Subject: Linear slide for our hire machines

Hello,

We hire out bench test rigs and dispensing machines. Customers run them two shifts a day and don't treat them gently. We need a motor-driven linear slide, one straight axis with a moving table, to build into these machines. We expect to take 1,000 a year.

The stroke is 500 mm, and the table must cover it in 6 seconds or less. It carries 25 kg lying flat and lifts 15 kg when the slide stands upright, both taken at the table's mounting face. Approached from the same side, it should return to a position within 0.05 mm. Our operators home it by running gently against the end of travel at 20 mm/s, and it has to survive that every day.

The space is 800 mm long, 65 mm wide and 90 mm high, motor included but not its loose cable. Please stay under 4 kg, because some slides ride on others.

It sits on a flat machine table and is held by M5 bolts that come up from below. They stand in two rows 20 mm apart, and their spacing along the rows differs from machine to machine. Our fixtures need four M4 threads on a 25 mm square in the top of the moving table. Our switch flag needs two M3 threads, 10 mm apart, on its side.

Our cabinets already hold the drives: step and direction, two-phase stepping motors, 24 V, 2 A a phase. Our spare motors have the NEMA 23 face, with a 38.1 mm pilot and an 8 mm shaft 21 mm long. A fitter must be able to change the motor on site without lining anything up again, and to grease the drive without taking the slide apart.

The machines stand indoors in dry rooms. We provide the guards, the limit switches and the emergency stop.

Regards,
Machine hire, engineering

## Design

**What 15 kg upright asks of the drive**

The hardest steady case is the upright lift. The load and the table's own moving parts come to about 15.5 kg. Reaching 100 mm/s in 0.2 s takes 15.5 × (9.81 + 0.5) = 160 N. At 100 mm/s the stroke takes 5.2 s including the ramps, inside the 6 s allowed.

The cabinet's drives and the spare motors settle the motor's type and face. I take a NEMA 23 stepper 56 mm long, with 0.93 N m at rest and 0.30 N m at 1,200 rpm.

A belt on a 20-tooth, 2 mm pulley moves 40 mm a turn, so even the full 0.93 N m gives only 146 N, short of the 160 needed. A plain trapezoidal screw of 5 mm lead, at an efficiency of about 0.5, needs 0.25 N m for the lift. Another 0.04 N m speeds up the rotor and screw, which leaves almost nothing for drag. A ball screw of the same lead at 0.9 needs 160 × 0.005 / (2π × 0.9) = 0.14 N m, so 0.12 N m is left for seals and wipers. The price is that a ball screw runs back when the power is off. The upright load turns it with 15.5 × 9.81 × 0.005 × 0.9 / 2π = 0.11 N m, which a power-off brake has to hold.

The screw is a stock rolled 16 × 5. Its root is 13.2 mm and its span 580 mm, so its safe limit against whirling is about 9.7 × 10⁷ × 13.2 / 580² = 3,800 rpm. With its far end free that falls to about 1,340 rpm, too near 1,200, so the far end gets a bearing.

At stall the motor pushes with 0.93 × 2π × 0.9 / 0.005 = 1,050 N. Everything in the thrust path is sized for that.

**Fitting it into 65 mm**

A rail on each side of the screw would need 28 mm for the nut's body and 27 mm for each guide block. That is 82 mm, which is too wide. I put one 12 mm miniature rail under the screw instead.

The screw's axis lies 50 mm above the underside and the table's top 21 mm above the axis. The nut's flange is 48 mm across; left round, it would reach down to 26 mm, and the rail's top is at 27.2. So its 40 mm flats face up and down, which leaves 2.8 mm.

The price of stacking is a moment on the single block. The upright load acts 21 mm from the screw, and on the upward ramp it weighs 15 × (9.81 + 0.5) = 155 N, so 155 N × 0.021 m = 3.3 N m. The block bears 13.7 N m in pitch at rest, and I allow a third, 4.6 N m, in use. A second block in line would raise that but lengthen the carriage; at 3.3 N m one stays within the allowance, though its life is still open.

The length adds up from the motor end. The bracket's upright ends at 57 mm. Then come 500 of stroke, 3 of overrun at each end, 15 for the nut's flange and screw heads, and 62 of carriage: 640 mm. Two 8 mm plates and the motor make 712, so the motor can stay in line.

The bed is an aluminium extrusion, 40 × 20. A solid steel bar of that size would weigh 4.0 kg alone. Two slots along the underside, 20 mm apart, take the table bolts at any spacing.

**Where the thrust goes**

Two 7900 angular contact bearings, back to back, hold the screw at the motor end. Their outer rings bear on the two faces of a thin rib in the bracket, so one rib takes thrust both ways and no cover is needed. At 340 N, the full push at speed, the life is (2,880 / (0.87 × 340))³ = 920 million turns, or 12,800 h at 1,200 rpm.

The rib is 0.975 mm thick. A 1 mm shim ring between the inner rings is picked to match it within 0.005, so the pair keeps its own preload. At stall the rib sees 1,050 / (π × 22 × 0.975) = 16 MPa of shear and about 90 MPa of bending, against a yield of about 240.

The thrust acts 30 mm above the bed, so it tips the bracket with 31.5 N m. The foot points toward the motor, under the coupling, where it takes no stroke. With only its two M5 screws, 6.5 mm from the tipping edge, each slot nut would pull with 2.4 kN and the slot's lips would reach about 180 MPa, over their yield of 170. An M4 screw from below, under the upright, takes up to 1.4 kN. The nuts are left with 0.92 kN at most and the lips with 67 MPa.

A 4 mm dowel places the bracket. The three screws clamp with about 13.7 kN, so friction alone holds 13.7 × 0.1 = 1.4 kN against sliding; the dowel takes any more.

The far bearing is fixed to the screw by a circlip and slides in the end plate as the screw warms.

**Lining up three bearings and a nut**

A ball screw held at three places fights any error between them. I let the carriage decide: its 28 H7 seat centres the nut, within a 0.03 mm zone from the guide block's seat. The other supports are then set to the screw. The bracket swivels on its dowel, with 0.08 mm of play at its tongue. Its height can't be set, so the tolerances from bracket to carriage have to be added up before release. Each end plate hangs on two pins that let it move 0.15 mm each way, and is then clamped.

The motor's pilot fits its plate with 0.04 mm of play. Once that plate is set, any spare motor comes back to the same place. A jaw coupling takes up what error is left.

**Making and assembling 1,000 a year**

The bed is extruded, then its ends, rail seat and keyway are milled. The plates, bracket and carriage are 6061-T6, milled from bar; castings would need the same seats machined afterwards. The slot nuts are milled from C45. Screw, nut, rail, block, bearings, coupling and motor are bought.

The order follows from access. Slot nuts, rail, block and carriage go on first. The block's screws go in through the carriage before the nut covers them, and the nut's six screws before the bracket stands in front. Then come the inner fixed bearing, shim and bracket, the outer bearing and the lock nut. The far bearing and end plate follow, with the carriage run to that end so that the bearing centres the plate. Only then are the bracket's screws tightened. A setting sleeve on the screw centres the motor plate. The coupling passes through its bore, and the motor goes on last.

To change a motor, the fitter undoes four M4 screws, one clamp screw and a keyed plug. The motor's four leads never move. The nut's grease port is on the flange's rim, reached from the side.

**Against the brief**

- Stroke 500 mm: met, 640 − 57 − 6 − 15 − 62 = 500 mm.
- Stroke time: 5.2 s worked out; the torque at speed is to be tested on the cabinet's drive.
- 25 kg flat: met, 245 N on a block rated 2.84 kN, if the load's centre stays within about 17 mm of the table's middle along the travel.
- 15 kg upright: missed, as nothing holds it without power. The guide bears it at the mounting face; lifting it at full speed rests on the same torque test. A centre more than about 8 mm above that face exceeds my allowance.
- Return within 0.05 mm: to be tested. One full step is 0.025 mm.
- Homing at 20 mm/s: to be tested. I estimate about 2 kN on the bracket; the end plate would bend under that, so home at the motor end until it is thickened. There the rib sees 90 × 2 / 1.05 = 171 MPa, and its fatigue under daily blows must be worked out before release. The fixed bearing dents at 1,450 / 0.38 = 3.8 kN.
- Size: met, 712 × 57 × 80 mm of 800 × 65 × 90, without the brake named below, for which 88 mm of length is left.
- Mass: estimated at 3.6 kg without the brake, to be weighed with it.
- Riding on another slide: not shown. Crosswise, the upper load ends 250 mm off the lower table's middle, where 3.5 kg already makes 3.5 × 9.81 × 0.25 = 8.6 N m, about a third of the lower block's 25.5 in roll. I must ask what load rides; more needs a wider guide.
- Table bolts: met with M5 drop-in slot nuts, which aren't part of the slide; the plates close the slots' ends, so ordinary nuts can't be slid in.
- Fixture and flag threads, drive and motor face: met.
- Motor change and greasing: met.
- Two-shift use: to be tested. The fixed bearings' life is worked out, but the guide block's life under the upright moment is not. That has to be done first, for up to 5.8 km a day; if it falls short, the table needs a second block.
- Dry indoor use: met, with wipers and sealed bearings but no cover.
- 1,000 a year: the processes suit it.

The trade-offs are these. Without power the slide holds only about 4 kg upright, by estimate, so a 15 kg load would run down on anyone beneath it when the emergency stop cuts the supply or the motor is taken off. Before release the screw's far end must get a power-off brake, proved with 15 kg upright by cutting the power at rest and at full speed downward, then taking the motor off. The model doesn't have this brake yet, and until it does the slide must not be used upright. The brake's type, its seat on a longer screw end and its mounting have to be worked out, within 88 mm and under 0.4 kg. Its supply must also be cut when the drive faults. The stops have no buffers, and a crash at full speed could dent the fixed bearings or bend the rib or the end plate, so the limit switches must work. This stays open until both stops get buffers, and the overrun to hold them. Work that pushes back at the table's top may do so with about 215 N, less the 155 N that the upright load already takes; the full thrust must act at the screw's height.

design.py (build123d, millimetres) builds the pieces and their assembly, and ends with product, the parts list, where each made piece names the folder of its shop programs. Its other words: bodies: what moves as one, the first standing still; joins: how the copies of a body hold; joints: a tree, each at 0 in the pose drawn; couples: gears, screws, belts and cables; cables: drawn only; order: each copy with the way it comes from, and how far; show: about six seconds of the product at work; carries: the load of its use; yearly: how many are made in a year; spec: the ratings, loads, sizes and flows of such a product; drives: what moves each axis; tools: tool points with their payload; unit: two parts of one bought reducer or screw; tolerances: datums, sizes and fits that matter, by piece. Part 1 of 2:

FILE: design.py
"""Single-rail ball screw stage, 500 mm stroke: a NEMA 23 stepper, a jaw coupling, a 16 x 5 ball screw and a 12 mm rail on a 20 x 40 profile."""
import math

from build123d import *


# ---- Stage: x runs along the screw from the profile's motor end ----
STROKE = 500  # the stated stroke; profile, rail and screw are cut to suit it
OVERRUN = 3  # from each end of the stroke to the hard stop
POSITION = 200  # of the carriage, from the motor end of its stroke
AXIS_Z = 50  # the screw above the underside
LEAD_IN, SMALL_LEAD_IN = 0.5, 0.3  # chamfers of seats and shaft ends
SLIP, CLOSE = 0.02, 0.01  # play of a sliding seat, and of one that locates
SEAT_PLAY = 0.1  # beside the rail and the guide block, which are pushed against their seats' +y flanks
PILOT_PLAY = 0.04  # of the motor's pilot in its plate
NUT_SEAT_ZONE = 0.03  # position tolerance of the nut's seat to the guide block's

# ---- Metric screws ----
PITCH = {1.6: 0.35, 3: 0.5, 4: 0.7, 5: 0.8, 6: 1}
CLEARANCE = {3: 3.4, 4: 4.5, 5: 5.5}
HEAD_D = {3: 5.5, 4: 7, 5: 8.5}  # ISO 4762; the head is one diameter high
HEX_KEY = {3: 2.5, 4: 3, 5: 4}
COUNTERBORE = {3: 6, 4: 7.5, 5: 9.5}
DRILL_POINT = 118
RAIL_SCREW = (3, 8)  # thread and length
BLOCK_SCREW = (3, 5)
MOTOR_SCREW = (4, 12)
CLAMP_SCREW = (4, 12)
FLANGE_SCREW = (5, 20)
PLATE_SCREW = (5, 12)
FOOT_SCREW = (5, 10)
ANCHOR_SCREW = (4, 16)  # from inside the profile up into the bracket

# ---- Base profile: 20 series, slot 6 ----
BASE_W, BASE_H, BASE_R = 40, 20, 1.5
SLOT_Y = 10  # top and bottom slots and screw ports, each side of the middle
SLOT_W, SLOT_LIP = 6, 1.6
SLOT_ROOM, SLOT_WALL, SLOT_DEPTH = 10.5, 3.6, 6.1  # width under the lips, depth of its upright sides and of its floor
DIE_R = 0.4  # least corner of the extrusion
CORE_W, CORE_H, CORE_R = 12, 7, 2  # the hollow between the two spines
PORT_THREAD = 11  # tapped depth at each end
SEAT_DEPTH, SEAT_R = 0.8, 2.5  # milled seat for the rail, and its corners under the bracket
KEYWAY_W = 7  # goes on from the seat for the bracket's tongue, and leaves the slots' lips whole
DOWEL_D, DOWEL_L, DOWEL_PRESS = 2.5, 8, 0.02  # ISO 2338; two carry and clock each plate while it is set on the screw's axis
DOWEL_INSET = 2.4  # they stand in the profile's upper corners
DOWEL_PLAY = 0.3  # in the profile's drilled holes: the room to set a plate in
DOWEL_ROOM = 1  # under the pin's end in the profile
REAM_ROOM = 0.7  # drilled below a reamed depth

# ---- Plates ----
PLATE_T, PLATE_R = 8, 2
MOTOR_PLATE_W, MOTOR_PLATE_H = 57, 80
END_PLATE_W, END_PLATE_H = 42, 65
PLATE_GRIP = 3  # left under a screw's head
PLATE_LIFT = 0.5  # the lower edges stay off the table that the profile is bolted to

# ---- Bearing bracket ----
BRACKET_X = 47  # the upright's face toward the motor
BRACKET_W, BRACKET_H, BRACKET_T = 40, 45, 10
FOOT_L, FOOT_T = 13, 10
FOOT_GRIP = 4.5  # left under a screw's head
TONGUE_H, TONGUE_PLAY = 0.6, 0.08  # leads the bracket along the profile's keyway; its dowel places it, and the screw squares it
FOOT_DOWEL = (4, 16)  # ISO 2338; takes the screw's thrust into the profile
ANCHOR_THREAD = 12  # tapped depth
RIB_D, RIB_BAND = 19, 0.015  # between the fixed bearings' outer rings, and the tolerance of each face
BOSS_D, BOSS_H = 25, 1.5  # lengthens the seat on the screw's side

# ---- Carriage ----
CARRIAGE_L, CARRIAGE_W, CARRIAGE_H = 62, 48, 40
CARRIAGE_TOP = 21  # above the screw
LOAD_PITCH, LOAD_THREAD, LOAD_DEPTH = 25, 4, 8  # the user's four holes
FLAG_PITCH, FLAG_THREAD, FLAG_DEPTH = 10, 3, 6  # two holes for a switch flag
FLANGE_THREAD_DEPTH = 11.5
BLOCK_GRIP = 2  # left under a block screw's head

# ---- Jaw coupling D30 x 40 ----
COUPLING_D = 30
COUPLING_BORE = 8  # both shafts
HUB_L, HUB_SPACING = 15, 10
HUB_TO_NUT = 0.3
JAW_ANGLE, JAW_GAP = 54, 0.5  # the gap is from a jaw's tip to the other hub
JAW_INNER_D = 15
JAW_STEP = 0.15  # the jaws lie just inside the hub's rim
SLIT_W, SLIT_HINGE = 1.2, 3  # the clamp slit leaves a hinge at the far rim
CLAMP_OFFSET, CLAMP_SEAT = 10, 5.5  # clamp screw from the axis, and its head from the slit
HUB_EDGE = 0.3
COUPLING_TURN = 172  # the motor hub's jaws, from +y toward +z
SPIDER_T, SPIDER_D = 9.6, 29.6  # thinner than the hubs' spacing, so that no thrust reaches the motor
SPIDER_RING_D, SPIDER_HOLE = 14, 8.5
SPIDER_SQUEEZE = 1.6  # degrees by which an arm is wider than its gap
SPIDER_DRAFT, SPIDER_R = 1, 0.6
SPIDER_SEAM_W, SPIDER_SEAM_H, SPIDER_SEAM_ANGLE = 0.4, 0.1, 32  # the mould's seam across each arm's tip

# ---- Screw bearings: bore, outside, width, inner ring's outside ----
FIXED_BEARING = (10, 22, 6, 13.8)  # 7900 angular contact, two back to back
FIXED_BACK_D, FIXED_BACK_SINK = 18, 0.3  # inside the outer ring's thrust face
FAR_BEARING = (10, 22, 6, 13.8)  # 6900
SEAL_D, SEAL_T = 20, 0.6
RING_GAP, RING_EDGE = 0.05, 0.3
SPACER_D, SPACER_T, SPACER_UNDER = 16, 1, 0.05  # DIN 988 ring between the inner rings; as thick as the rib, it keeps the pair's own preload
ABUTMENT_D = 12.8  # the screw's shoulders bear on the inner rings only
LOCK_NUT_D, LOCK_NUT_L, LOCK_NUT_PITCH = 18, 4, 0.75  # DIN 981 KM0, M10 x 0.75
LOCK_FACE_D, LOCK_BEVEL, LOCK_SLOT_W, LOCK_SLOT_DEPTH = 13.5, 30, 3, 2
CIRCLIP_T, CIRCLIP_GROOVE_D, CIRCLIP_GROOVE_W = 1, 9.6, 1.1  # DIN 471 10 x 1
CIRCLIP_LUG, CIRCLIP_BACK, CIRCLIP_GAP, CIRCLIP_EAR, CIRCLIP_HOLE = 3.3, 1.8, 2.4, 3, 1.5

# ---- Ball screw 16 x 5 and its nut, DIN 69051 form B ----
SCREW_D, LEAD = 16, 5
BALL_D, BALL_CIRCLE_D, GROOVE_R = 3.175, 16.6, 1.68
COLLAR_L = 1  # turned step at each end of the thread
DRIVE_SEAT_L, LOCK_THREAD_L = 14, 5.5
HOLD_KEY, HOLD_DEPTH = 5, 6  # hexagon socket in the far end, to hold the screw against the lock nut
NUT_D, NUT_L, NUT_BORE = 28, 50, 17
FLANGE_D, FLANGE_T, FLANGE_FLATS, FLANGE_CIRCLE = 48, 10, 40, 38
FLANGE_ANGLES = (0, 45, 135, 180, 225, 315)
GREASE_ANGLE, GREASE_THREAD, GREASE_DEPTH, GREASE_BORE = 157.5, 6, 7, 2
GREASE_PLUG_L = 5
WIPER_D, WIPER_T, WIPER_LIP_D = 22, 5, 16.2
WIPER_SCREW, WIPER_SOCKET = (3, 3), 1  # the set screw's tip sits in a socket of the wiper
CIRCUITS, CIRCUIT_BALLS, FIRST_CIRCUIT = 3, 17, 9
CIRCUIT_STEP = 600  # degrees along the groove from one deflector to the next
CROSSOVER, CROSSOVER_LIFT = 80, 1.7  # degrees over which the balls climb the crest, and how high
DEFLECTOR_W, DEFLECTOR_L, DEFLECTOR_R = 13, 9, 3

# ---- Miniature rail 12 and its standard block ----
RAIL_W, RAIL_H, RAIL_EDGE = 12, 8, 0.4
RAIL_PITCH, RAIL_FIRST, RAIL_END = 25, 22, 6  # first hole from the bracket, and the least distance to the far end
RAIL_HOLE, RAIL_SINK = 3.5, 4.5
RAIL_GAP = 1  # to the bracket and to the end plate
TRACK_Y, TRACK_Z, TRACK_R, GUIDE_BALL_D = 6.2, 5.4, 1.25, 2.38
WIRE_SLOT_W, WIRE_SLOT_Y, WIRE_D = 0.8, 4.3, 0.5  # the balls' retaining wire runs in the groove's root
BLOCK_W, BLOCK_H, BLOCK_UNDER, BLOCK_STEEL_L = 27, 13, 3, 21.7
BLOCK_HOLES, BLOCK_THREAD_DEPTH = (15, 20), 3.5
BLOCK_GAP, RETURN_Y, LOOP_BALLS = 0.2, 10.6, 22
END_CAP_L, END_WIPER_L, END_CAP_STEP = 5, 1, 0.3
CAP_SCREW, CAP_SCREW_HEAD, CAP_SCREW_AT = (1.6, 10), (3, 0.5), (4.5, 10.4)
SIDE_WIPER_W, SIDE_WIPER_T = 3, 0.6

# ---- Stepper motor, NEMA 23 ----
MOTOR_W, MOTOR_CORNER_R = 56.4, 4
MOTOR_FLANGE_T, FRONT_CAP_L, STACK_L, REAR_CAP_L = 5, 13, 31, 12
MOTOR_PITCH, MOTOR_HOLE = 47.14, 5.1
MOTOR_PILOT_D, MOTOR_PILOT_H = 38.1, 1.6
FLUTE_R, FLUTE_EDGE = 5, 1  # corner grooves for the mounting screws
REAR_HOLE = 10
TIE_AT, TIE_SCREW, TIE_SINK_D, TIE_SINK = (25.4, 15.7), (3, 50), 6.8, 3.5
TIE_HEAD_D, TIE_HEAD_H = 5.6, 2.4  # ISO 7045
SHAFT_L, SHAFT_FLAT, SHAFT_FLAT_L = 21, 0.5, 15
MOTOR_BEARING = (8, 22, 7, 12.5)  # 608
FRONT_BEARING_SINK, REAR_WALL, BEARING_BOSS_D, BEARING_RELIEF_D = 1, 2, 27, 17
WAVE_D, WAVE_BORE, WAVE_T, WAVE_H = 21.6, 17.8, 0.3, 1.2  # fitted height; 2.1 free
STATOR_BORE, YOKE_FLATS, POLES = 35, 49, 8
POLE_W, SHOE_T, SHOE_ANGLE, POLE_TEETH = 6, 1.7, 39, 6
ROTOR_TEETH, TOOTH_GAP, TOOTH_DEPTH, AIR_GAP = 50, 1.2, 0.8, 0.1
MAGNET_D, MAGNET_T, ROTOR_SPACER_D = 31, 2, 11
LINER_T, COIL_BUILD, COIL_END = 0.5, 3.2, 5  # insulator wall, winding thickness, room for the end turns
BOARD_W, BOARD_H, BOARD_T = 18, 9, 1.2  # terminal board
LEAD_D, LEAD_PITCH = 1.4, 2  # four leads, AWG 22
GROMMET_W, GROMMET_T, GROMMET_LIP = 10, 4, 1
PLUG_L, PLUG_W, PLUG_H, PLUG_PITCH = 12, 11, 5, 2.5  # keyed, four poles
PLUG_AT = (-24, 26)

# ---- Slide-in nut for slot 6, long enough to spread the bracket's pull over the lips ----
SLOT_NUT_L, SLOT_NUT_W, SLOT_NUT_T, SLOT_NUT_BEVEL = 20, 10, 3.9, 2
SLOT_NUT_NECK_W, SLOT_NUT_NECK_H = 5.8, 1.3

# ---- Places that follow from the sizes ----
SPAN_X = BRACKET_X + BRACKET_T
NUT_OVERHANG = FLANGE_T + FLANGE_SCREW[0]  # flange and screw heads
BASE_L = SPAN_X + STROKE + 2 * OVERRUN + NUT_OVERHANG + CARRIAGE_L
SEAT_Z = BASE_H - SEAT_DEPTH
SPINE_T = (BASE_H - CORE_H) / 2
DOWELS_AT = [(side * (BASE_W / 2 - DOWEL_INSET), BASE_H - DOWEL_INSET) for side in (-1, 1)]
FOOT_X = BRACKET_X - FOOT_L / 2  # the foot's screws and dowel
ANCHOR_X = BRACKET_X + BRACKET_T / 2
RAIL_X = SPAN_X + RAIL_GAP
RAIL_L = BASE_L - RAIL_X - RAIL_GAP
RAIL_HOLES_X = list(range(SPAN_X + RAIL_FIRST, BASE_L - RAIL_END, RAIL_PITCH))
NUT_X = SPAN_X + OVERRUN + NUT_OVERHANG + POSITION  # the carriage's face toward the motor
CARRIAGE_X = NUT_X + CARRIAGE_L / 2
CARRIAGE_UNDER = CARRIAGE_TOP - CARRIAGE_H  # from the screw, like the next
BLOCK_SEAT = SEAT_Z + BLOCK_H - AXIS_Z
SHOULDER_X = BRACKET_X + 2 * FIXED_BEARING[2] + SPACER_T
RIB_T = SPACER_T - SPACER_UNDER / 2  # amid the thicknesses that the rings come in
RIB_X = SHOULDER_X - FIXED_BEARING[2] - RIB_T
FIXED_X = RIB_X - FIXED_BEARING[2]  # the bearing's face under the lock nut
HUB_X = BRACKET_X - LOCK_NUT_L - HUB_TO_NUT
LOCK_THREAD_Z = HUB_X - SHOULDER_X  # on the screw; the driven hub stops on this step
SPIDER_X = HUB_X - HUB_L - HUB_SPACING / 2
JAW_H = HUB_SPACING - JAW_GAP
MOTOR_L = FRONT_CAP_L + STACK_L + REAR_CAP_L
STACK_MID = -FRONT_CAP_L - STACK_L / 2  # motor pieces are measured from the flange's face
FRONT_BEARING_Z = -FRONT_BEARING_SINK - MOTOR_BEARING[2]
REAR_BEARING_Z = REAR_WALL + WAVE_H - MOTOR_L
BOARD_Z = -FRONT_CAP_L - STACK_L - COIL_END - BOARD_T
LEAD_Z = BOARD_Z - LEAD_D / 2
LEADS_Y = [(k - 1.5) * LEAD_PITCH for k in range(4)]
SHOE_R = STATOR_BORE / 2 + SHOE_T
BLOCK_L = BLOCK_STEEL_L + 2 * (END_CAP_L + END_WIPER_L)

UP = (Align.CENTER, Align.CENTER, Align.MIN)
DOWN = (Align.CENTER, Align.CENTER, Align.MAX)
STANDING = (Align.CENTER, Align.MIN)
OUTWARD = (Align.MIN, Align.CENTER)


# ======== Shared features ========
def polar(radius, degrees):
    return radius * math.cos(math.radians(degrees)), radius * math.sin(math.radians(degrees))


def corners(x, y):
    return [(i * x, j * y) for i in (-1, 1) for j in (-1, 1)]


def tap_drill(d):
    return round(d - PITCH[d], 1)


def tap_drill_depth(d, depth):
    return depth + 2 * PITCH[d]


def turned(*points):
    """A solid of revolution about z, from its outline as (radius, z)."""
    with BuildPart() as solid:
        with BuildSketch(Plane.XZ):
            with BuildLine():
                Polyline(*points, close=True)
            make_face()
        revolve(axis=Axis.Z)
    return solid.part


def point_length(d):
    return d / 2 / math.tan(math.radians(DRILL_POINT / 2))


def drilled(d, depth):
    """A blind hole down from z = 0, with the drill's point."""
    return turned((0, 0), (d / 2, 0), (d / 2, -depth), (0, -depth - point_length(d)))


def tapped(d, depth):
    """A blind thread down from z = 0, with its deeper tap drill."""
    core, deep = tap_drill(d), tap_drill_depth(d, depth)
    return turned((0, 0), (d / 2, 0), (d / 2, -depth), (core / 2, -depth), (core / 2, -deep), (0, -deep - point_length(core)))


def lead_in(d, size=LEAD_IN):
    """The chamfer of a bore's mouth at z = 0, from either side."""
    return turned((0, -size), (d / 2, -size), (d / 2 + size, 0), (d / 2, size), (0, size))


def sector(inner, outer, angle):
    """A ring's sector about +x."""
    with BuildSketch() as shape:
        with BuildLine():
            Polyline((0, 0), polar(2 * outer, -angle / 2), polar(2 * outer, angle / 2), close=True)
        make_face()
        Circle(outer, mode=Mode.INTERSECT)
        Circle(inner, mode=Mode.SUBTRACT)
    return shape.sketch


def plate_outline(width, height, lift=0.0):
    with BuildSketch() as outline:
        with Locations((0, lift)):
            Rectangle(width, height - lift, align=STANDING)
        fillet(outline.vertices().group_by(Axis.Y)[-1], PLATE_R)
    return outline.sketch


# ======== Made pieces ========
def base_section():
    """The extrusion, seen along x."""
    floor = SLOT_ROOM / 2 - (SLOT_DEPTH - SLOT_WALL)
    with BuildSketch() as slot:
        with BuildLine():
            Polyline((0, 1), (SLOT_W / 2, 1), (SLOT_W / 2, -SLOT_LIP), (SLOT_ROOM / 2, -SLOT_LIP), (SLOT_ROOM / 2, -SLOT_WALL), (floor, -SLOT_DEPTH), (0, -SLOT_DEPTH))
            mirror(about=Plane.YZ)
        make_face()
    with BuildSketch() as section:
        Rectangle(BASE_W, BASE_H, align=STANDING)
        fillet(section.vertices(), BASE_R)
        rounded = section.vertices()
        for side in (-1, 1):
            with Locations(Location((side * SLOT_Y, BASE_H), 0), Location((side * SLOT_Y, 0), 180), Location((side * BASE_W / 2, BASE_H / 2), -side * 90)):
                add(slot.sketch, mode=Mode.SUBTRACT)
        fillet([v for v in section.vertices() if all(v.distance_to(r) > 0.01 for r in rounded)], DIE_R)
        with Locations((0, BASE_H / 2)):
            RectangleRounded(CORE_W, CORE_H, CORE_R, mode=Mode.SUBTRACT)
            with GridLocations(2 * SLOT_Y, 0, 2, 1):
                Circle(tap_drill(PLATE_SCREW[0]) / 2, mode=Mode.SUBTRACT)
    return section.sketch


def make_base_profile():
    with BuildPart() as base:
        with BuildSketch(Plane.YZ):
            add(base_section())
        extrude(amount=BASE_L)
        with BuildSketch(Plane.XY.offset(SEAT_Z)):  # seat for the miniature 12 rail, and the keyway
            with Locations((RAIL_X - SEAT_R, -SEAT_PLAY / 2)):
                RectangleRounded(BASE_L, RAIL_W + SEAT_PLAY, SEAT_R, align=OUTWARD)
            Rectangle(RAIL_X, KEYWAY_W, align=OUTWARD)
        extrude(amount=SEAT_DEPTH, mode=Mode.SUBTRACT)
        with Locations(*[(x, 0, SEAT_Z) for x in RAIL_HOLES_X]):  # tapped through the upper spine
            Cylinder(RAIL_SCREW[0] / 2, SEAT_Z - BASE_H / 2, align=DOWN, mode=Mode.SUBTRACT)
        with Locations((FOOT_X, 0, SEAT_Z)):  # reamed for the foot's dowel
            Cylinder((FOOT_DOWEL[0] + CLOSE) / 2, SPINE_T, align=DOWN, mode=Mode.SUBTRACT)
            add(lead_in(FOOT_DOWEL[0] + CLOSE, SMALL_LEAD_IN), mode=Mode.SUBTRACT)
        with Locations(Location((FOOT_X, 0, 0), (180, 0, 0))):  # leads the dowel and its punch in from below
            add(drilled(CLEARANCE[FOOT_DOWEL[0]], BASE_H - SPINE_T + LEAD_IN), mode=Mode.SUBTRACT)
        with Locations(Location((ANCHOR_X, 0, 0), (180, 0, 0))):  # the anchor screw's head passes the lower spine and bears under the upper
            CounterBoreHole(CLEARANCE[ANCHOR_SCREW[0]] / 2, COUNTERBORE[ANCHOR_SCREW[0]] / 2, SPINE_T)
        for end in (Plane((0, 0, 0), (0, -1, 0), (-1, 0, 0)), Plane.YZ.offset(BASE_L)):
            with Locations(end):
                with Locations((-SLOT_Y, BASE_H / 2), (SLOT_Y, BASE_H / 2)):
                    Cylinder(PLATE_SCREW[0] / 2, PORT_THREAD, align=DOWN, mode=Mode.SUBTRACT)
                with Locations(*DOWELS_AT):
                    add(drilled(DOWEL_D + DOWEL_PLAY, DOWEL_L / 2 + DOWEL_ROOM), mode=Mode.SUBTRACT)
                    add(lead_in(DOWEL_D + DOWEL_PLAY, SMALL_LEAD_IN), mode=Mode.SUBTRACT)
    return base.part


def plate_blank(width, height):
    """What both plates share. The face on the profile is z = 0, and y is up."""
    with BuildPart() as plate:
        extrude(plate_outline(width, height, PLATE_LIFT), amount=PLATE_T)
        with Locations((-SLOT_Y, BASE_H / 2, PLATE_T), (SLOT_Y, BASE_H / 2, PLATE_T)):
            CounterBoreHole(CLEARANCE[PLATE_SCREW[0]] / 2, COUNTERBORE[PLATE_SCREW[0]] / 2, PLATE_T - PLATE_GRIP)
        with Locations(*[Location((x, y, 0), (180, 0, 0)) for x, y in DOWELS_AT]):
            add(drilled(DOWEL_D - DOWEL_PRESS, DOWEL_L / 2 + REAM_ROOM), mode=Mode.SUBTRACT)
            add(lead_in(DOWEL_D - DOWEL_PRESS, SMALL_LEAD_IN), mode=Mode.SUBTRACT)
    return plate.part


def make_motor_plate():
    bore = MOTOR_PILOT_D + PILOT_PLAY
    with BuildPart() as plate:
        add(plate_blank(MOTOR_PLATE_W, MOTOR_PLATE_H))
        with Locations((0, AXIS_Z, PLATE_T)):  # NEMA 23 face
            Hole(bore / 2)
            with GridLocations(MOTOR_PITCH, MOTOR_PITCH, 2, 2):
                Hole(MOTOR_SCREW[0] / 2)
        with Locations((0, AXIS_Z, 0), (0, AXIS_Z, PLATE_T)):
            add(lead_in(bore), mode=Mode.SUBTRACT)
    return plate.part


def make_end_plate():
    seat = FAR_BEARING[1] + SLIP
    with BuildPart() as plate:
        add(plate_blank(END_PLATE_W, END_PLATE_H))
        with Locations((0, AXIS_Z, 0), (0, AXIS_Z, PLATE_T)):  # the 6900 bearing slides here as the screw warms, and comes out at the back
            Hole(seat / 2)
            add(lead_in(seat, SMALL_LEAD_IN), mode=Mode.SUBTRACT)
    return plate.part


def make_bearing_bracket():
    """Its origin is on the profile's top, under the upright's face toward the motor."""
    seat, dowel = FIXED_BEARING[1] + CLOSE, FOOT_DOWEL[0] - DOWEL_PRESS
    foot_x, anchor_x, rib_x = (x - BRACKET_X for x in (FOOT_X, ANCHOR_X, RIB_X))
    with BuildPart() as bracket:
        with BuildSketch(Plane.YZ):
            add(plate_outline(BRACKET_W, BRACKET_H))
        extrude(amount=BRACKET_T)
        Box(FOOT_L, BRACKET_W, FOOT_T, align=(Align.MAX, Align.CENTER, Align.MIN))
        with BuildSketch() as tongue:
            with Locations((-FOOT_L, 0)):
                Rectangle(FOOT_L + BRACKET_T, KEYWAY_W - TONGUE_PLAY, align=OUTWARD)
            chamfer(tongue.vertices().group_by(Axis.X)[-1], LEAD_IN)
        extrude(amount=-TONGUE_H)
        with Locations((foot_x, -SLOT_Y, FOOT_T), (foot_x, SLOT_Y, FOOT_T)):
            CounterBoreHole(CLEARANCE[FOOT_SCREW[0]] / 2, COUNTERBORE[FOOT_SCREW[0]] / 2, FOOT_T - FOOT_GRIP)
        with Locations((foot_x, 0, -TONGUE_H)):
            Hole(dowel / 2)
            add(lead_in(dowel, SMALL_LEAD_IN), mode=Mode.SUBTRACT)
        with Locations(Location((anchor_x, 0, -TONGUE_H), (180, 0, 0))):
            add(tapped(ANCHOR_SCREW[0], ANCHOR_THREAD), mode=Mode.SUBTRACT)
        with Locations(Location((0, 0, AXIS_Z - BASE_H), (0, 90, 0))):  # a seat for a 7900 bearing on each side of the rib
            Cylinder(BOSS_D / 2, BRACKET_T + BOSS_H, align=UP)
            Hole(RIB_D / 2)
            with Locations((0, 0, rib_x - FIXED_BEARING[2]), (0, 0, rib_x + RIB_T)):
                Cylinder(seat / 2, FIXED_BEARING[2], align=UP, mode=Mode.SUBTRACT)
            with Locations((0, 0, 0), (0, 0, BRACKET_T + BOSS_H)):
                add(lead_in(seat, SMALL_LEAD_IN), mode=Mode.SUBTRACT)
    return bracket.part


def make_carriage():
    """Its origin is on the screw's axis, halfway along."""
    front = Plane((-CARRIAGE_L / 2, 0, 0), (0, -1, 0), (-1, 0, 0))
    with BuildPart() as carriage:
        with Locations((0, 0, CARRIAGE_TOP)):
            Box(CARRIAGE_L, CARRIAGE_W, CARRIAGE_H, align=DOWN)
        with Locations((0, -SEAT_PLAY / 2, BLOCK_SEAT)):  # recess for the miniature 12 block
            Box(CARRIAGE_L, BLOCK_W + SEAT_PLAY, BLOCK_H, align=DOWN, mode=Mode.SUBTRACT)
        chamfer(carriage.edges().filter_by(Axis.X).group_by(Axis.Z)[0].sort_by(Axis.Y)[1:-1], SMALL_LEAD_IN)
        with Locations((0, 0, CARRIAGE_TOP)):
            with GridLocations(*BLOCK_HOLES, 2, 2):  # the block's screws go in from above and sit below the nut
                CounterBoreHole(CLEARANCE[BLOCK_SCREW[0]] / 2, COUNTERBORE[BLOCK_SCREW[0]] / 2, CARRIAGE_TOP - BLOCK_SEAT - BLOCK_GRIP)
            with GridLocations(LOAD_PITCH, LOAD_PITCH, 2, 2):
                add(tapped(LOAD_THREAD, LOAD_DEPTH), mode=Mode.SUBTRACT)
        with Locations(front):  # H7 seat that centres the DIN 69051 nut
            Hole(NUT_D / 2)
            add(lead_in(NUT_D, SMALL_LEAD_IN), mode=Mode.SUBTRACT)
            with Locations(*[polar(FLANGE_CIRCLE / 2, a) for a in FLANGE_ANGLES]):
                add(tapped(FLANGE_SCREW[0], FLANGE_THREAD_DEPTH), mode=Mode.SUBTRACT)
        with Locations(Plane.XZ.offset(CARRIAGE_W / 2)):
            with Locations((0, CARRIAGE_TOP - CARRIAGE_H / 2)):
                with GridLocations(0, FLAG_PITCH, 1, 2):
                    add(tapped(FLAG_THREAD, FLAG_DEPTH), mode=Mode.SUBTRACT)
    return carriage.part


def make_slot_nut():
    """For slot 6 of the 20 series; its shoulders under the lips are z = 0."""
    with BuildPart() as nut:
        Box(SLOT_NUT_L, SLOT_NUT_W, SLOT_NUT_T, align=DOWN)
        chamfer(nut.edges().filter_by(Axis.X).group_by(Axis.Z)[0], SLOT_NUT_BEVEL)
        Box(SLOT_NUT_L, SLOT_NUT_NECK_W, SLOT_NUT_NECK_H, align=UP)
        Hole(FOOT_SCREW[0] / 2)
    return nut.part


# ======== Jaw coupling, bought ========
CLAMP_PLACE = Location((CLAMP_SEAT, CLAMP_OFFSET, HUB_L / 2), (0, 90, 0))  # of the screw, in its hub


def make_coupling_hub():
    """Its outer face is z = 0; the jaws stand on the x axis and the slit opens toward +y."""
    r, size = COUPLING_D / 2, CLAMP_SCREW[0]
    with BuildPart() as hub:
        Cylinder(r, HUB_L, align=UP)
        chamfer(hub.edges().sort_by(Axis.Z)[0], HUB_EDGE)
        with BuildSketch(Plane.XY.offset(HUB_L)):
            with PolarLocations(0, 2):
                add(sector(JAW_INNER_D / 2, r - JAW_STEP, JAW_ANGLE))
        extrude(amount=JAW_H)
        chamfer([edge for edge in hub.edges().group_by(Axis.Z)[-1] if abs(edge.center().X) < r - 1], SMALL_LEAD_IN)  # lead-in for the spider
        Hole(COUPLING_BORE / 2)
        add(lead_in(COUPLING_BORE, SMALL_LEAD_IN), mode=Mode.SUBTRACT)
        with Locations((0, SLIT_HINGE - r, 0)):
            Box(SLIT_W, COUPLING_D, HUB_L, align=(Align.CENTER, Align.MIN, Align.MIN), mode=Mode.SUBTRACT)
        with Locations(CLAMP_PLACE):
            Cylinder(COUNTERBORE[size] / 2, r, align=UP, mode=Mode.SUBTRACT)
            Cylinder(CLEARANCE[size] / 2, CLAMP_SEAT, align=DOWN, mode=Mode.SUBTRACT)
            Cylinder(size / 2, COUPLING_D, align=DOWN, mode=Mode.SUBTRACT)
    return hub.part


def make_coupling_spider():
    """Four arms, crowned by their draft from the parting line at z = 0."""
    with BuildPart() as spider:
        with BuildSketch() as star:
            Circle(SPIDER_RING_D / 2)
            with PolarLocations(0, 4):
                add(sector(SPIDER_HOLE / 2, SPIDER_D / 2, 90 - JAW_ANGLE + SPIDER_SQUEEZE))
            fillet([v for v in star.vertices() if abs(v.X * v.Y) > 1], SPIDER_R)
        extrude(star.sketch, amount=SPIDER_T / 2, taper=SPIDER_DRAFT)
        Cone(SPIDER_HOLE / 2, SPIDER_HOLE / 2 + SPIDER_T / 2 * math.tan(math.radians(SPIDER_DRAFT)), SPIDER_T / 2, align=UP, mode=Mode.SUBTRACT)
        mirror(about=Plane.XY)
        with BuildSketch():
            with PolarLocations(0, 4):
                add(sector(SPIDER_D / 2 - SPIDER_R, SPIDER_D / 2 + SPIDER_SEAM_H, SPIDER_SEAM_ANGLE))
        extrude(amount=SPIDER_SEAM_W / 2, both=True)
    return spider.part


# ======== Ball screw and nut, bought as a set ========
def ball_groove():
    """One turn of the right-hand ball groove, from +x at z = 0."""
    with BuildPart() as groove:
        with BuildLine() as turn:
            Helix(LEAD, LEAD, BALL_CIRCLE_D / 2)
        with BuildSketch(Plane.XZ):
            with Locations((BALL_CIRCLE_D / 2, 0)):
                Circle(GROOVE_R)
        sweep(path=turn.line, is_frenet=True)
    return groove.part


def make_ball_screw():
    """The shoulder on the fixed bearing is z = 0."""
    journal, seat = FIXED_BEARING[0] / 2, COUPLING_BORE / 2
    step, far = LOCK_THREAD_Z, BASE_L - SHOULDER_X
    tip, clip, end = step - DRIVE_SEAT_L, far + FAR_BEARING[2], far + PLATE_T
    with BuildPart() as screw:
        with Locations(Location((0, 0, COLLAR_L), (0, 0, 90))):
            Cylinder(SCREW_D / 2, far - 2 * COLLAR_L, align=UP)
        with Locations(*[(0, 0, z) for z in range(-LEAD, far + LEAD, LEAD)]):  # the rolled groove
            add(ball_groove(), mode=Mode.SUBTRACT)
        add(turned((0, tip), (seat - LEAD_IN, tip), (seat, tip + LEAD_IN), (seat, step), (journal - LEAD_IN, step), (journal, step + LEAD_IN), (journal, 0),
                   (ABUTMENT_D / 2, 0), (ABUTMENT_D / 2, COLLAR_L), (0, COLLAR_L)))  # coupling seat, lock nut thread and journal
        add(turned((0, far - COLLAR_L), (ABUTMENT_D / 2, far - COLLAR_L), (ABUTMENT_D / 2, far), (journal, far), (journal, clip), (CIRCLIP_GROOVE_D / 2, clip),
                   (CIRCLIP_GROOVE_D / 2, clip + CIRCLIP_GROOVE_W), (journal, clip + CIRCLIP_GROOVE_W), (journal, end - RING_EDGE), (journal - RING_EDGE, end), (0, end)))  # far journal
        with BuildSketch(Plane.XY.offset(end)):
            RegularPolygon(HOLD_KEY / 2, 6, major_radius=False)
        extrude(amount=-HOLD_DEPTH, mode=Mode.SUBTRACT)
    return screw.part


def ball_track(degrees):
    """The middle of a ball in its circuit. The deflector lies on +x at z = 0, and lifts the balls back over one crest."""
    angle = (degrees + 180) % 360 - 180
    t = min(max(angle / CROSSOVER + 0.5, 0), 1)
    return Vector(*polar(BALL_CIRCLE_D / 2 + CROSSOVER_LIFT * math.sin(math.pi * t), angle), LEAD * (angle / 360 + 0.5 - t * t * (3 - 2 * t)))


CIRCUIT_PLACES = [Location((0, 0, FIRST_CIRCUIT + k * CIRCUIT_STEP * LEAD / 360), (0, 0, k * CIRCUIT_STEP)) for k in range(CIRCUITS)]
NUT_GROOVE_Z = FIRST_CIRCUIT - LEAD / 2  # where the nut's groove passes +x
WIPERS_Z = (-FLANGE_T, NUT_L - FLANGE_T - WIPER_T)
IN_WIPER = Location((0, WIPER_D / 2 - WIPER_SOCKET + WIPER_SCREW[1], WIPER_T / 2), (-90, 0, 0))
WIPER_SCREW_PLACES = [Pos(0, 0, z) * IN_WIPER for z in WIPERS_Z]
GREASE_PORT = Rot(0, 0, GREASE_ANGLE) * Location((FLANGE_D / 2, 0, -FLANGE_T / 2), (0, 90, 0))


def deflector_window():
    with BuildPart() as window:
        with BuildSketch(Plane.YZ):
            RectangleRounded(DEFLECTOR_W, DEFLECTOR_L, DEFLECTOR_R)
        extrude(amount=NUT_D)
    return window.part


def make_ball_nut():
    """The flange's face on the carriage is z = 0."""
    with BuildPart() as nut:
        with BuildSketch():
            Circle(FLANGE_D / 2)
            Rectangle(FLANGE_D, FLANGE_FLATS, mode=Mode.INTERSECT)
        extrude(amount=-FLANGE_T)
        chamfer(nut.edges().filter_by(GeomType.CIRCLE), LEAD_IN)
        Cylinder((NUT_D - SLIP) / 2, NUT_L - FLANGE_T, align=UP)
        chamfer(nut.edges().sort_by(Axis.Z)[-1], LEAD_IN)
        with Locations(Rot(0, 0, 90)):
            Hole(NUT_BORE / 2)
        with Locations(*[(0, 0, z) for z in WIPERS_Z]):
            Cylinder(WIPER_D / 2, WIPER_T, align=UP, mode=Mode.SUBTRACT)
        with Locations(*[(0, 0, NUT_GROOVE_Z + k * LEAD) for k in range(-3, 7)]):  # raceway
            add(ball_groove(), mode=Mode.SUBTRACT)
        with Locations(*CIRCUIT_PLACES):
            add(deflector_window(), mode=Mode.SUBTRACT)
        with Locations(*[polar(FLANGE_CIRCLE / 2, a) for a in FLANGE_ANGLES]):
            Hole(CLEARANCE[FLANGE_SCREW[0]] / 2)
        with Locations(*WIPER_SCREW_PLACES):
            Cylinder(WIPER_SCREW[0] / 2, FLANGE_FLATS - WIPER_D, mode=Mode.SUBTRACT)
        with Locations(GREASE_PORT):
            Cylinder(GREASE_THREAD / 2, GREASE_DEPTH, align=DOWN, mode=Mode.SUBTRACT)
            Cylinder(GREASE_BORE / 2, FLANGE_D / 2, align=DOWN, mode=Mode.SUBTRACT)
    return nut.part


def make_ball_deflector():
    with BuildPart() as deflector:
        with Locations(Rot(0, 0, 180)):
            Cylinder(NUT_D / 2 - HUB_EDGE, 2 * DEFLECTOR_L)
            Hole(NUT_BORE / 2)
        add(deflector_window(), mode=Mode.INTERSECT)
        with BuildLine() as channel:  # S-shaped return channel
            Spline(*[ball_track(a) for a in range(-72, 73, 18)])
        with BuildSketch(Plane(channel.line @ 0, z_dir=channel.line % 0)):
            Circle(GROOVE_R + RING_GAP)
        sweep(path=channel.line, mode=Mode.SUBTRACT)
    return deflector.part


def make_ball_circuit():
    with BuildLine() as track:
        Spline(*[ball_track(a) for a in range(0, 360, 5)], periodic=True)
    with BuildPart() as balls:
        with Locations(*[track.line @ (k / CIRCUIT_BALLS) for k in range(CIRCUIT_BALLS)]):
            Sphere(BALL_D / 2)
    return balls.part


def make_nut_wiper():
    with BuildPart() as wiper:
        Cylinder(WIPER_D / 2, WIPER_T, align=UP)
        chamfer(wiper.edges().filter_by(GeomType.CIRCLE), HUB_EDGE)
        Hole(WIPER_LIP_D / 2)
        with Locations(IN_WIPER):
            Cylinder(WIPER_SCREW[0] / 2, WIPER_SCREW[1], align=DOWN, mode=Mode.SUBTRACT)
    return wiper.part


# ======== Rail and block, bought as a set ========
def rail_section(play=0.0):
    with BuildSketch() as section:
        Rectangle(RAIL_W + 2 * play, RAIL_H + play, align=STANDING)
        chamfer(section.vertices(), RAIL_EDGE)
    return section.sketch


def make_guide_rail():
    """Its end at the bracket is x = 0."""
    with BuildPart() as rail:
        with BuildSketch(Plane.YZ):
            add(rail_section())
            with Locations((-TRACK_Y, TRACK_Z), (TRACK_Y, TRACK_Z)):
                Circle(TRACK_R, mode=Mode.SUBTRACT)
                Rectangle(2 * (TRACK_Y - WIRE_SLOT_Y), WIRE_SLOT_W, mode=Mode.SUBTRACT)
        extrude(amount=RAIL_L)
        with Locations(*[(x - RAIL_X, 0, RAIL_H) for x in RAIL_HOLES_X]):
            CounterBoreHole(RAIL_HOLE / 2, COUNTERBORE[RAIL_SCREW[0]] / 2, RAIL_SINK)
    return rail.part


def saddle_section(step, play):
    """What straddles the rail, with holes for the end caps' screws."""
    with BuildSketch() as section:
        with Locations((0, BLOCK_UNDER)):
            Rectangle(BLOCK_W - 2 * step, BLOCK_H - BLOCK_UNDER - step, align=STANDING)
        chamfer(section.vertices(), RAIL_EDGE)
        add(rail_section(play), mode=Mode.SUBTRACT)
        with Locations((-CAP_SCREW_AT[0], CAP_SCREW_AT[1]), CAP_SCREW_AT):
            Circle(CAP_SCREW[0] / 2, mode=Mode.SUBTRACT)
    return section.sketch


def make_guide_block():
    with BuildPart() as block:
        with BuildSketch(Plane.YZ):
            add(saddle_section(0, BLOCK_GAP))
            with Locations(*[(side * y, TRACK_Z) for side in (-1, 1) for y in (TRACK_Y, RETURN_Y)]):  # loaded tracks and return holes
                Circle(TRACK_R, mode=Mode.SUBTRACT)
        extrude(amount=BLOCK_STEEL_L / 2, both=True)
        with Locations((0, 0, BLOCK_H)):
            with GridLocations(*BLOCK_HOLES, 2, 2):
                Hole(BLOCK_SCREW[0] / 2, BLOCK_THREAD_DEPTH)
    return block.part


LOOP_Y, LOOP_R = (TRACK_Y + RETURN_Y) / 2, (RETURN_Y - TRACK_Y) / 2


def make_guide_end_cap():
    """Its face on the block is x = 0."""
    with BuildPart() as cap:
        with BuildSketch(Plane.YZ):
            add(saddle_section(END_CAP_STEP, BLOCK_GAP))
        extrude(amount=END_CAP_L)
        with Locations(*[Location((0, y, TRACK_Z), (0, 0, 180)) for y in (-LOOP_Y, LOOP_Y)]):  # turning channels
            Torus(LOOP_R, TRACK_R, mode=Mode.SUBTRACT)
    return cap.part


def make_guide_wipers():
    """Both end wipers and the two bottom wipers that run between them, as one piece"""
    with BuildPart() as wipers:
        with BuildSketch(Plane.YZ.offset(-BLOCK_L / 2), Plane.YZ.offset(BLOCK_L / 2 - END_WIPER_L)):
            add(saddle_section(END_CAP_STEP, RING_GAP))
        extrude(amount=END_WIPER_L)
        with Locations((0, 0, BLOCK_UNDER)):
            with GridLocations(0, RAIL_W + SIDE_WIPER_W + 2 * RING_GAP, 1, 2):
                Box(BLOCK_L, SIDE_WIPER_W, SIDE_WIPER_T, align=DOWN)
    return wipers.part


def make_guide_ball_loop():
    with BuildSketch() as loop:
        SlotCenterToCenter(BLOCK_STEEL_L, 2 * LOOP_R)
    with BuildPart() as balls:
        with Locations(*[loop.wire() @ (k / LOOP_BALLS) for k in range(LOOP_BALLS)]):
            Sphere(GUIDE_BALL_D / 2)
    return balls.part


def make_guide_retainer():
    """The wire inside the loaded balls, with both ends latched in the end caps. The track is on y = 0."""
    inside, half = -(GUIDE_BALL_D + WIRE_D) / 2, BLOCK_STEEL_L / 2 + END_CAP_L - WIRE_D
    with BuildPart() as wire:
        with BuildLine() as path:
            FilletPolyline((-half, BLOCK_GAP, 0), (-half, inside, 0), (half, inside, 0), (half, BLOCK_GAP, 0), radius=WIRE_D)
        with BuildSketch(Plane(path.line @ 0, z_dir=path.line % 0)):
            Circle(WIRE_D / 2)
        sweep(path=path.line)
    return wire.part


def make_guide_cap_screw():
    with BuildPart() as screw:
        Cylinder(CAP_SCREW[0] / 2, CAP_SCREW[1], align=DOWN)
        Cylinder(CAP_SCREW_HEAD[0] / 2, CAP_SCREW_HEAD[1], align=UP)
    return screw.part


# ======== Stepper motor, bought; the flange's face is z = 0 and -y is down ========
def motor_outline():
    """The square body with a groove along each corner, and holes for the tie screws."""
    with BuildSketch() as outline:
        Rectangle(MOTOR_W, MOTOR_W)
        with GridLocations(MOTOR_PITCH + MOTOR_W, MOTOR_PITCH + MOTOR_W, 2, 2):
            RectangleRounded(MOTOR_W + 2 * FLUTE_R, MOTOR_W + 2 * FLUTE_R, FLUTE_R, mode=Mode.SUBTRACT)
        fillet([v for v in outline.vertices() if max(abs(v.X), abs(v.Y)) > MOTOR_W / 2 - 0.01], FLUTE_EDGE)
        with Locations(*corners(*TIE_AT)):
            Circle(TIE_SCREW[0] / 2, mode=Mode.SUBTRACT)
    return outline.sketch


def octagon(flats):
    with BuildSketch() as shape:
        RegularPolygon(flats / 2, POLES, major_radius=False, rotation=180 / POLES)
    return shape.sketch


def make_motor_front_cap():
    with BuildPart() as cap:
        with BuildSketch():
            RectangleRounded(MOTOR_W, MOTOR_W, MOTOR_CORNER_R)
        extrude(amount=-MOTOR_FLANGE_T)
        extrude(motor_outline(), amount=-FRONT_CAP_L)
        Cylinder(MOTOR_PILOT_D / 2, MOTOR_PILOT_H, align=UP)
        chamfer(cap.edges().sort_by(Axis.Z)[-1], HUB_EDGE)
        with BuildSketch(Plane.XY.offset(-FRONT_CAP_L)):  # room for the end turns
            add(octagon(YOKE_FLATS))
        extrude(amount=COIL_END + LINER_T, mode=Mode.SUBTRACT)
        with Locations((0, 0, -FRONT_BEARING_SINK)):
            Cylinder(MOTOR_BEARING[1] / 2, FRONT_CAP_L, align=DOWN, mode=Mode.SUBTRACT)
            Hole(BEARING_RELIEF_D / 2)
        with GridLocations(MOTOR_PITCH, MOTOR_PITCH, 2, 2):
            Hole(MOTOR_HOLE / 2)
        with Locations(*corners(*TIE_AT)):
            CounterBoreHole(TIE_SCREW[0] / 2, TIE_SINK_D / 2, TIE_SINK)
    return cap.part


def make_motor_rear_cap():
    with BuildPart() as cap:
        with BuildSketch(Plane.XY.offset(-MOTOR_L)):
            add(motor_outline())
        extrude(amount=REAR_CAP_L)
        chamfer(cap.faces().sort_by(Axis.Z)[0].outer_wire().edges(), LEAD_IN)
        with BuildSketch(Plane.XY.offset(REAR_WALL - MOTOR_L)):  # room for the end turns and the board
            add(octagon(YOKE_FLATS))
        extrude(amount=REAR_CAP_L, mode=Mode.SUBTRACT)
        with BuildSketch(Plane.XY.offset(REAR_WALL - MOTOR_L)):  # bearing boss
            Circle(BEARING_BOSS_D / 2)
            Circle(MOTOR_BEARING[1] / 2, mode=Mode.SUBTRACT)
        extrude(amount=WAVE_H + MOTOR_BEARING[2])
        Hole(REAR_HOLE / 2, MOTOR_L)
        with Locations((0, -MOTOR_W / 2, LEAD_Z)):  # window for the grommet
            Box(GROMMET_W, MOTOR_W - YOKE_FLATS, GROMMET_T, mode=Mode.SUBTRACT)
    return cap.part


def make_motor_stator():
    """The laminated stack, about its own middle."""
    pitch = 360 / ROTOR_TEETH
    with BuildSketch() as pole:
        add(sector(STATOR_BORE / 2, SHOE_R, SHOE_ANGLE))
        with Locations((SHOE_R - LINER_T, 0)):
            Rectangle(YOKE_FLATS / 2 - SHOE_R + 2 * LINER_T, POLE_W, align=OUTWARD)
        with PolarLocations(STATOR_BORE / 2, POLE_TEETH - 1, -pitch * (POLE_TEETH - 2) / 2, pitch * (POLE_TEETH - 1)):
            Rectangle(2 * TOOTH_DEPTH, TOOTH_GAP, mode=Mode.SUBTRACT)
    with BuildPart() as stator:
        with BuildSketch():
            add(motor_outline())
            add(octagon(YOKE_FLATS), mode=Mode.SUBTRACT)
            with PolarLocations(0, POLES):
                add(pole.sketch)
        extrude(amount=STACK_L / 2, both=True)
    return stator.part


def make_motor_insulator():
    """One of two that go in from the ends of the stack: a rim, and a sleeve and a cheek on each pole."""
    reach, high = YOKE_FLATS / 2 - SHOE_R, STACK_L / 2
    on_pole = (Align.MIN, Align.CENTER, Align.MIN)
    with BuildPart() as insulator:
        with BuildSketch():
            add(octagon(YOKE_FLATS))
            add(octagon(YOKE_FLATS - 2 * LINER_T), mode=Mode.SUBTRACT)
        extrude(amount=high + COIL_END)
        with PolarLocations(SHOE_R, POLES):
            Box(reach, POLE_W + 2 * LINER_T, high + LINER_T, align=on_pole)
            Box(LINER_T, POLE_W + 2 * (LINER_T + COIL_BUILD), high + COIL_END, align=on_pole)
            Box(reach, POLE_W, high, align=on_pole, mode=Mode.SUBTRACT)
        split(bisect_by=Plane.XY.offset(LINER_T))
    return insulator.part


def make_motor_winding():
    """One phase: a coil on every second pole."""
    wide, long = POLE_W + 2 * LINER_T, STACK_L + 2 * LINER_T
    with BuildPart() as winding:
        with BuildSketch(*[Plane.YZ.rotated((0, 0, a)).offset(SHOE_R + LINER_T) for a in range(0, 360, 720 // POLES)]):
            RectangleRounded(wide + 2 * COIL_BUILD, long + 2 * COIL_BUILD, COIL_BUILD)
            Rectangle(wide, long, mode=Mode.SUBTRACT)
        extrude(amount=YOKE_FLATS / 2 - SHOE_R - 2 * LINER_T)
    return winding.part


def make_motor_shaft():
    with BuildPart() as shaft:
        with Locations((0, 0, REAR_BEARING_Z)):
            Cylinder(MOTOR_BEARING[0] / 2, SHAFT_L - REAR_BEARING_Z, align=UP)
        chamfer(shaft.edges().filter_by(GeomType.CIRCLE), LEAD_IN)
        with Locations((0, MOTOR_BEARING[0] / 2, SHAFT_L)):
            Box(MOTOR_BEARING[0], 2 * SHAFT_FLAT, SHAFT_FLAT_L, align=DOWN, mode=Mode.SUBTRACT)
    return shaft.part


def make_motor_rotor_core():
    r = STATOR_BORE / 2 - AIR_GAP
    with BuildPart() as core:
        with BuildSketch():
            Circle(r)
            Circle(MOTOR_BEARING[0] / 2, mode=Mode.SUBTRACT)
            with PolarLocations(r, ROTOR_TEETH):
                Rectangle(2 * TOOTH_DEPTH, TOOTH_GAP, mode=Mode.SUBTRACT)
        extrude(amount=(STACK_L - MAGNET_T) / 2)
    return core.part


def make_rotor_ring(outside, length):
    """The magnet, or a spacer between a core and its bearing."""
    with BuildPart() as ring:
        Cylinder(outside / 2, length, align=UP)
        Hole(MOTOR_BEARING[0] / 2)
    return ring.part


def make_motor_wave_washer():
    rise = (WAVE_H - WAVE_T) / 2
    rims = [Edge.make_spline([(*polar(d / 2, a), rise * (1 + math.cos(math.radians(3 * a)))) for a in range(0, 360, 10)], periodic=True) for d in (WAVE_BORE, WAVE_D)]
    with BuildPart() as washer:
        extrude(Face.make_surface_from_curves(*rims), amount=WAVE_T, dir=(0, 0, 1))
    return washer.part


def make_motor_tie_screw():
    with BuildPart() as screw:
        Cylinder(TIE_HEAD_D / 2, TIE_HEAD_H, align=UP)
        fillet(screw.edges().sort_by(Axis.Z)[-1], TIE_HEAD_H / 2)
        with Locations((0, 0, TIE_HEAD_H)):
            with PolarLocations(0, 2, angular_range=180):
                Box(TIE_SCREW[0], TIE_HEAD_H / 3, TIE_HEAD_H, mode=Mode.SUBTRACT)
        Cylinder(TIE_SCREW[0] / 2, TIE_SCREW[1], align=DOWN)
    return screw.part


def make_motor_terminal_board():
    with BuildPart() as board:
        with Locations((0, -YOKE_FLATS / 2, BOARD_Z)):
            Box(BOARD_W, BOARD_H, BOARD_T, align=(Align.CENTER, Align.MIN, Align.MIN))
    return board.part

def make_motor_grommet():
    with BuildPart() as grommet:
        with BuildSketch(Plane.XZ.offset(MOTOR_W / 2)):
            Rectangle(GROMMET_W, GROMMET_T)
        extrude(amount=(YOKE_FLATS - MOTOR_W) / 2)
        with BuildSketch(Plane.XZ.offset(MOTOR_W / 2)):
            RectangleRounded(GROMMET_W + 2 * GROMMET_LIP, GROMMET_T + 2 * GROMMET_LIP, GROMMET_LIP)
        extrude(amount=GROMMET_LIP)
        with Locations(Plane.XZ):
            with Locations(*[(y, 0) for y in LEADS_Y]):
                Hole(LEAD_D / 2, MOTOR_W)
    return grommet.part


def make_motor_plug():
    """The leads enter at y = 0, and a rib keys it."""
    with BuildPart() as plug:
        Box(PLUG_W, PLUG_L, PLUG_H, align=(Align.CENTER, Align.MIN, Align.MIN))
        chamfer(plug.edges().filter_by(Axis.Y).group_by(Axis.Z)[-1], LEAD_IN)
        with Locations((0, PLUG_L, PLUG_H)):
            Box(PLUG_PITCH, PLUG_L / 2, GROMMET_LIP, align=(Align.CENTER, Align.MAX, Align.MIN))
        with Locations((0, PLUG_L, PLUG_H / 2)):
            with GridLocations(PLUG_PITCH, 0, 4, 1):
                Box(LEAD_D, PLUG_L, LEAD_D, mode=Mode.SUBTRACT)
    return plug.part


# ======== Standard parts ========
def make_inner_ring(bore, outside, width, shoulder):
    with BuildPart() as ring:
        Cylinder(shoulder / 2, width, align=UP)
        Hole(bore / 2)
    return ring.part


def make_outer_ring(bore, outside, width, shoulder):
    with BuildPart() as ring:
        Cylinder(outside / 2, width, align=UP)
        chamfer(ring.edges().filter_by(GeomType.CIRCLE), RING_EDGE)
        Hole(shoulder / 2 + RING_GAP)
    return ring.part


def make_fixed_outer_ring():
    """Its seal lies at z = 0, and its thrust face is at the top."""
    with BuildPart() as ring:
        add(make_outer_ring(*FIXED_BEARING))
        Cylinder(SEAL_D / 2, SEAL_T, align=UP, mode=Mode.SUBTRACT)
        with Locations((0, 0, FIXED_BEARING[2])):
            Cylinder(FIXED_BACK_D / 2, FIXED_BACK_SINK, align=DOWN, mode=Mode.SUBTRACT)
    return ring.part


def make_far_outer_ring():
    with BuildPart() as ring:
        add(make_outer_ring(*FAR_BEARING))
        with Locations((0, 0, 0), (0, 0, FAR_BEARING[2])):
            Cylinder(SEAL_D / 2, 2 * SEAL_T, mode=Mode.SUBTRACT)
    return ring.part


def make_bearing_seal(shoulder):
    with BuildPart() as seal:
        Cylinder(SEAL_D / 2, SEAL_T, align=UP)
        Hole(shoulder / 2 + RING_GAP)
    return seal.part


def make_bearing_spacer():
    with BuildPart() as spacer:
        Cylinder(SPACER_D / 2, RIB_T, align=UP)
        Hole(FIXED_BEARING[0] / 2)
    return spacer.part


def make_lock_nut():
    """Its narrow face, which bears on the inner ring, is z = 0."""
    bore, face, rim = FIXED_BEARING[0] / 2, LOCK_FACE_D / 2, LOCK_NUT_D / 2
    with BuildPart() as nut:
        add(turned((bore, 0), (face, 0), (rim, (rim - face) * math.tan(math.radians(LOCK_BEVEL))), (rim, LOCK_NUT_L), (bore, LOCK_NUT_L)))
        with PolarLocations(rim, 4):
            Box(2 * LOCK_SLOT_DEPTH, LOCK_SLOT_W, LOCK_NUT_L, align=UP, mode=Mode.SUBTRACT)
    return nut.part


def make_socket_screw(d, length):
    with BuildPart() as screw:
        Cylinder(HEAD_D[d] / 2, d, align=UP)
        chamfer(screw.edges().sort_by(Axis.Z)[-1], d / 10)
        Cylinder(d / 2, length, align=DOWN)
        chamfer(screw.edges().sort_by(Axis.Z)[0], d / 10)
        with BuildSketch(Plane.XY.offset(d)):
            RegularPolygon(HEX_KEY[d] / 2, 6, major_radius=False)
        extrude(amount=-0.55 * d, mode=Mode.SUBTRACT)
    return screw.part


def make_set_screw(d, length):
    with BuildPart() as screw:
        Cylinder(d / 2, length, align=DOWN)
        chamfer(screw.edges().sort_by(Axis.Z)[0], d / 10)
        with BuildSketch():
            RegularPolygon(d / 4, 6, major_radius=False)
        extrude(amount=-0.4 * length, mode=Mode.SUBTRACT)
    return screw.part


def make_dowel(d, length):
    with BuildPart() as pin:
        Cylinder(d / 2, length, align=UP)
        chamfer(pin.edges().filter_by(GeomType.CIRCLE), d / 10)
    return pin.part


def make_circlip():
    inner, across = CIRCLIP_GROOVE_D / 2, (CIRCLIP_GAP + CIRCLIP_EAR) / 2
    down = math.sqrt((inner + CIRCLIP_LUG - CIRCLIP_HOLE) ** 2 - across**2)
    with BuildPart() as ring:
        with BuildSketch():
            with Locations((0, 0.2 * CIRCLIP_BACK)):
                Circle(inner + 0.8 * CIRCLIP_BACK)
            with Locations((-across, -0.6 * inner), (across, -0.6 * inner)):
                Rectangle(CIRCLIP_EAR, inner + CIRCLIP_LUG, align=(Align.CENTER, Align.MAX))
            Circle(inner + CIRCLIP_LUG, mode=Mode.INTERSECT)
            Circle(inner, mode=Mode.SUBTRACT)
            Rectangle(CIRCLIP_GAP, inner + 2 * CIRCLIP_LUG, align=(Align.CENTER, Align.MAX), mode=Mode.SUBTRACT)
            with Locations((-across, -down), (across, -down)):
                Circle(CIRCLIP_HOLE / 2, mode=Mode.SUBTRACT)
        extrude(amount=CIRCLIP_T)
    return ring.part


# ======== Assembly ========
def ahead(x, y=0.0, z=AXIS_Z, turn=0.0):
    """A place whose own z points away from the motor, and whose own y is up until it is turned."""
    return Location(Plane((x, y, z), (0, 1, 0), (1, 0, 0))) * Rot(0, 0, turn)


def back(x, y=0.0, z=AXIS_Z, turn=0.0):
    """The same, pointing toward the motor."""
    return ahead(x, y, z, turn) * Rot(0, 180, 0)


MOTOR = ahead(-PLATE_T)
STACK = MOTOR * Pos(0, 0, STACK_MID)
NUT = ahead(NUT_X)
SCREW = ahead(SHOULDER_X, turn=(SHOULDER_X - NUT_X - NUT_GROOVE_Z) / LEAD * 360 % 360)  # its groove meets the nut's
BLOCK = Pos(CARRIAGE_X, 0, SEAT_Z)
BLOCK_ENDS = [BLOCK * Rot(0, 0, a) * Pos(BLOCK_STEEL_L / 2, 0, 0) for a in (0, 180)]
BLOCK_SIDES = [BLOCK * Rot(0, 0, a) for a in (0, 180)]
HUBS = [ahead(HUB_X - HUB_SPACING - 2 * HUB_L, turn=COUPLING_TURN), back(HUB_X, turn=COUPLING_TURN + 90)]
FIXED_PLACES = [ahead(FIXED_X), back(SHOULDER_X)]
MOTOR_BEARINGS = [MOTOR * Pos(0, 0, z) for z in (FRONT_BEARING_Z, REAR_BEARING_Z)]

if __name__ == "__main__":
    rail_screw, block_screw, motor_screw, clamp_screw = (make_socket_screw(*s) for s in (RAIL_SCREW, BLOCK_SCREW, MOTOR_SCREW, CLAMP_SCREW))
    flange_screw, plate_screw, foot_screw = (make_socket_screw(*s) for s in (FLANGE_SCREW, PLATE_SCREW, FOOT_SCREW))
    dowel, slot_nut = make_dowel(DOWEL_D, DOWEL_L), make_slot_nut()
    fixed_outer, fixed_inner = make_fixed_outer_ring(), make_inner_ring(*FIXED_BEARING)
    fixed_seal, far_seal = make_bearing_seal(FIXED_BEARING[3]), make_bearing_seal(FAR_BEARING[3])
    deflector, circuit, nut_wiper, wiper_screw = make_ball_deflector(), make_ball_circuit(), make_nut_wiper(), make_set_screw(*WIPER_SCREW)
    end_cap, ball_loop, retainer, cap_screw = make_guide_end_cap(), make_guide_ball_loop(), make_guide_retainer(), make_guide_cap_screw()
    insulator, winding, core, tie_screw = make_motor_insulator(), make_motor_winding(), make_motor_rotor_core(), make_motor_tie_screw()
    motor_outer, motor_inner = make_outer_ring(*MOTOR_BEARING), make_inner_ring(*MOTOR_BEARING)
    rear_spacer_z = REAR_BEARING_Z + MOTOR_BEARING[2]
    assembly = Compound(children=[
        Location() * make_base_profile(),  # Base profile-1
        back(0, z=0) * make_motor_plate(),  # Motor plate-1
        ahead(BASE_L, z=0) * make_end_plate(),  # End plate-1
        *[ahead(x - DOWEL_L / 2, y, z) * dowel for x in (0, BASE_L) for y, z in DOWELS_AT],  # Dowel
        *[way(x, y, BASE_H / 2) * plate_screw for way, x in ((back, -PLATE_GRIP), (ahead, BASE_L + PLATE_GRIP)) for y in (-SLOT_Y, SLOT_Y)],  # Plate screw
        Pos(BRACKET_X, 0, BASE_H) * make_bearing_bracket(),  # Bearing bracket-1
        *[Pos(FOOT_X, y, BASE_H - SLOT_LIP) * slot_nut for y in (-SLOT_Y, SLOT_Y)],  # Slot nut
        *[Pos(FOOT_X, y, BASE_H + FOOT_GRIP) * foot_screw for y in (-SLOT_Y, SLOT_Y)],  # Foot screw
        Pos(FOOT_X, 0, BASE_H + FOOT_T - FOOT_DOWEL[1]) * make_dowel(*FOOT_DOWEL),  # Foot dowel-1
        Location((ANCHOR_X, 0, BASE_H - SPINE_T), (180, 0, 0)) * make_socket_screw(*ANCHOR_SCREW),  # Anchor screw-1
        Pos(RAIL_X, 0, SEAT_Z) * make_guide_rail(),  # Guide rail-1
        *[Pos(x, 0, SEAT_Z + RAIL_H - RAIL_SINK) * rail_screw for x in RAIL_HOLES_X],  # Rail screw
        BLOCK * make_guide_block(),  # Guide block-1
        *[end * end_cap for end in BLOCK_ENDS],  # Guide end cap
        BLOCK * make_guide_wipers(),  # Guide wipers-1
        *[end * Location((END_CAP_L + END_WIPER_L, side * CAP_SCREW_AT[0], CAP_SCREW_AT[1]), (0, 90, 0)) * cap_screw for end in BLOCK_ENDS for side in (-1, 1)],  # Guide cap screw
        *[side * Pos(0, LOOP_Y, TRACK_Z) * ball_loop for side in BLOCK_SIDES],  # Guide ball loop
        *[side * Pos(0, TRACK_Y, TRACK_Z) * retainer for side in BLOCK_SIDES],  # Guide retainer
        Pos(CARRIAGE_X, 0, AXIS_Z) * make_carriage(),  # Carriage-1
        *[BLOCK * Pos(x / 2, y / 2, BLOCK_H + BLOCK_GRIP) * block_screw for x, y in corners(*BLOCK_HOLES)],  # Block screw
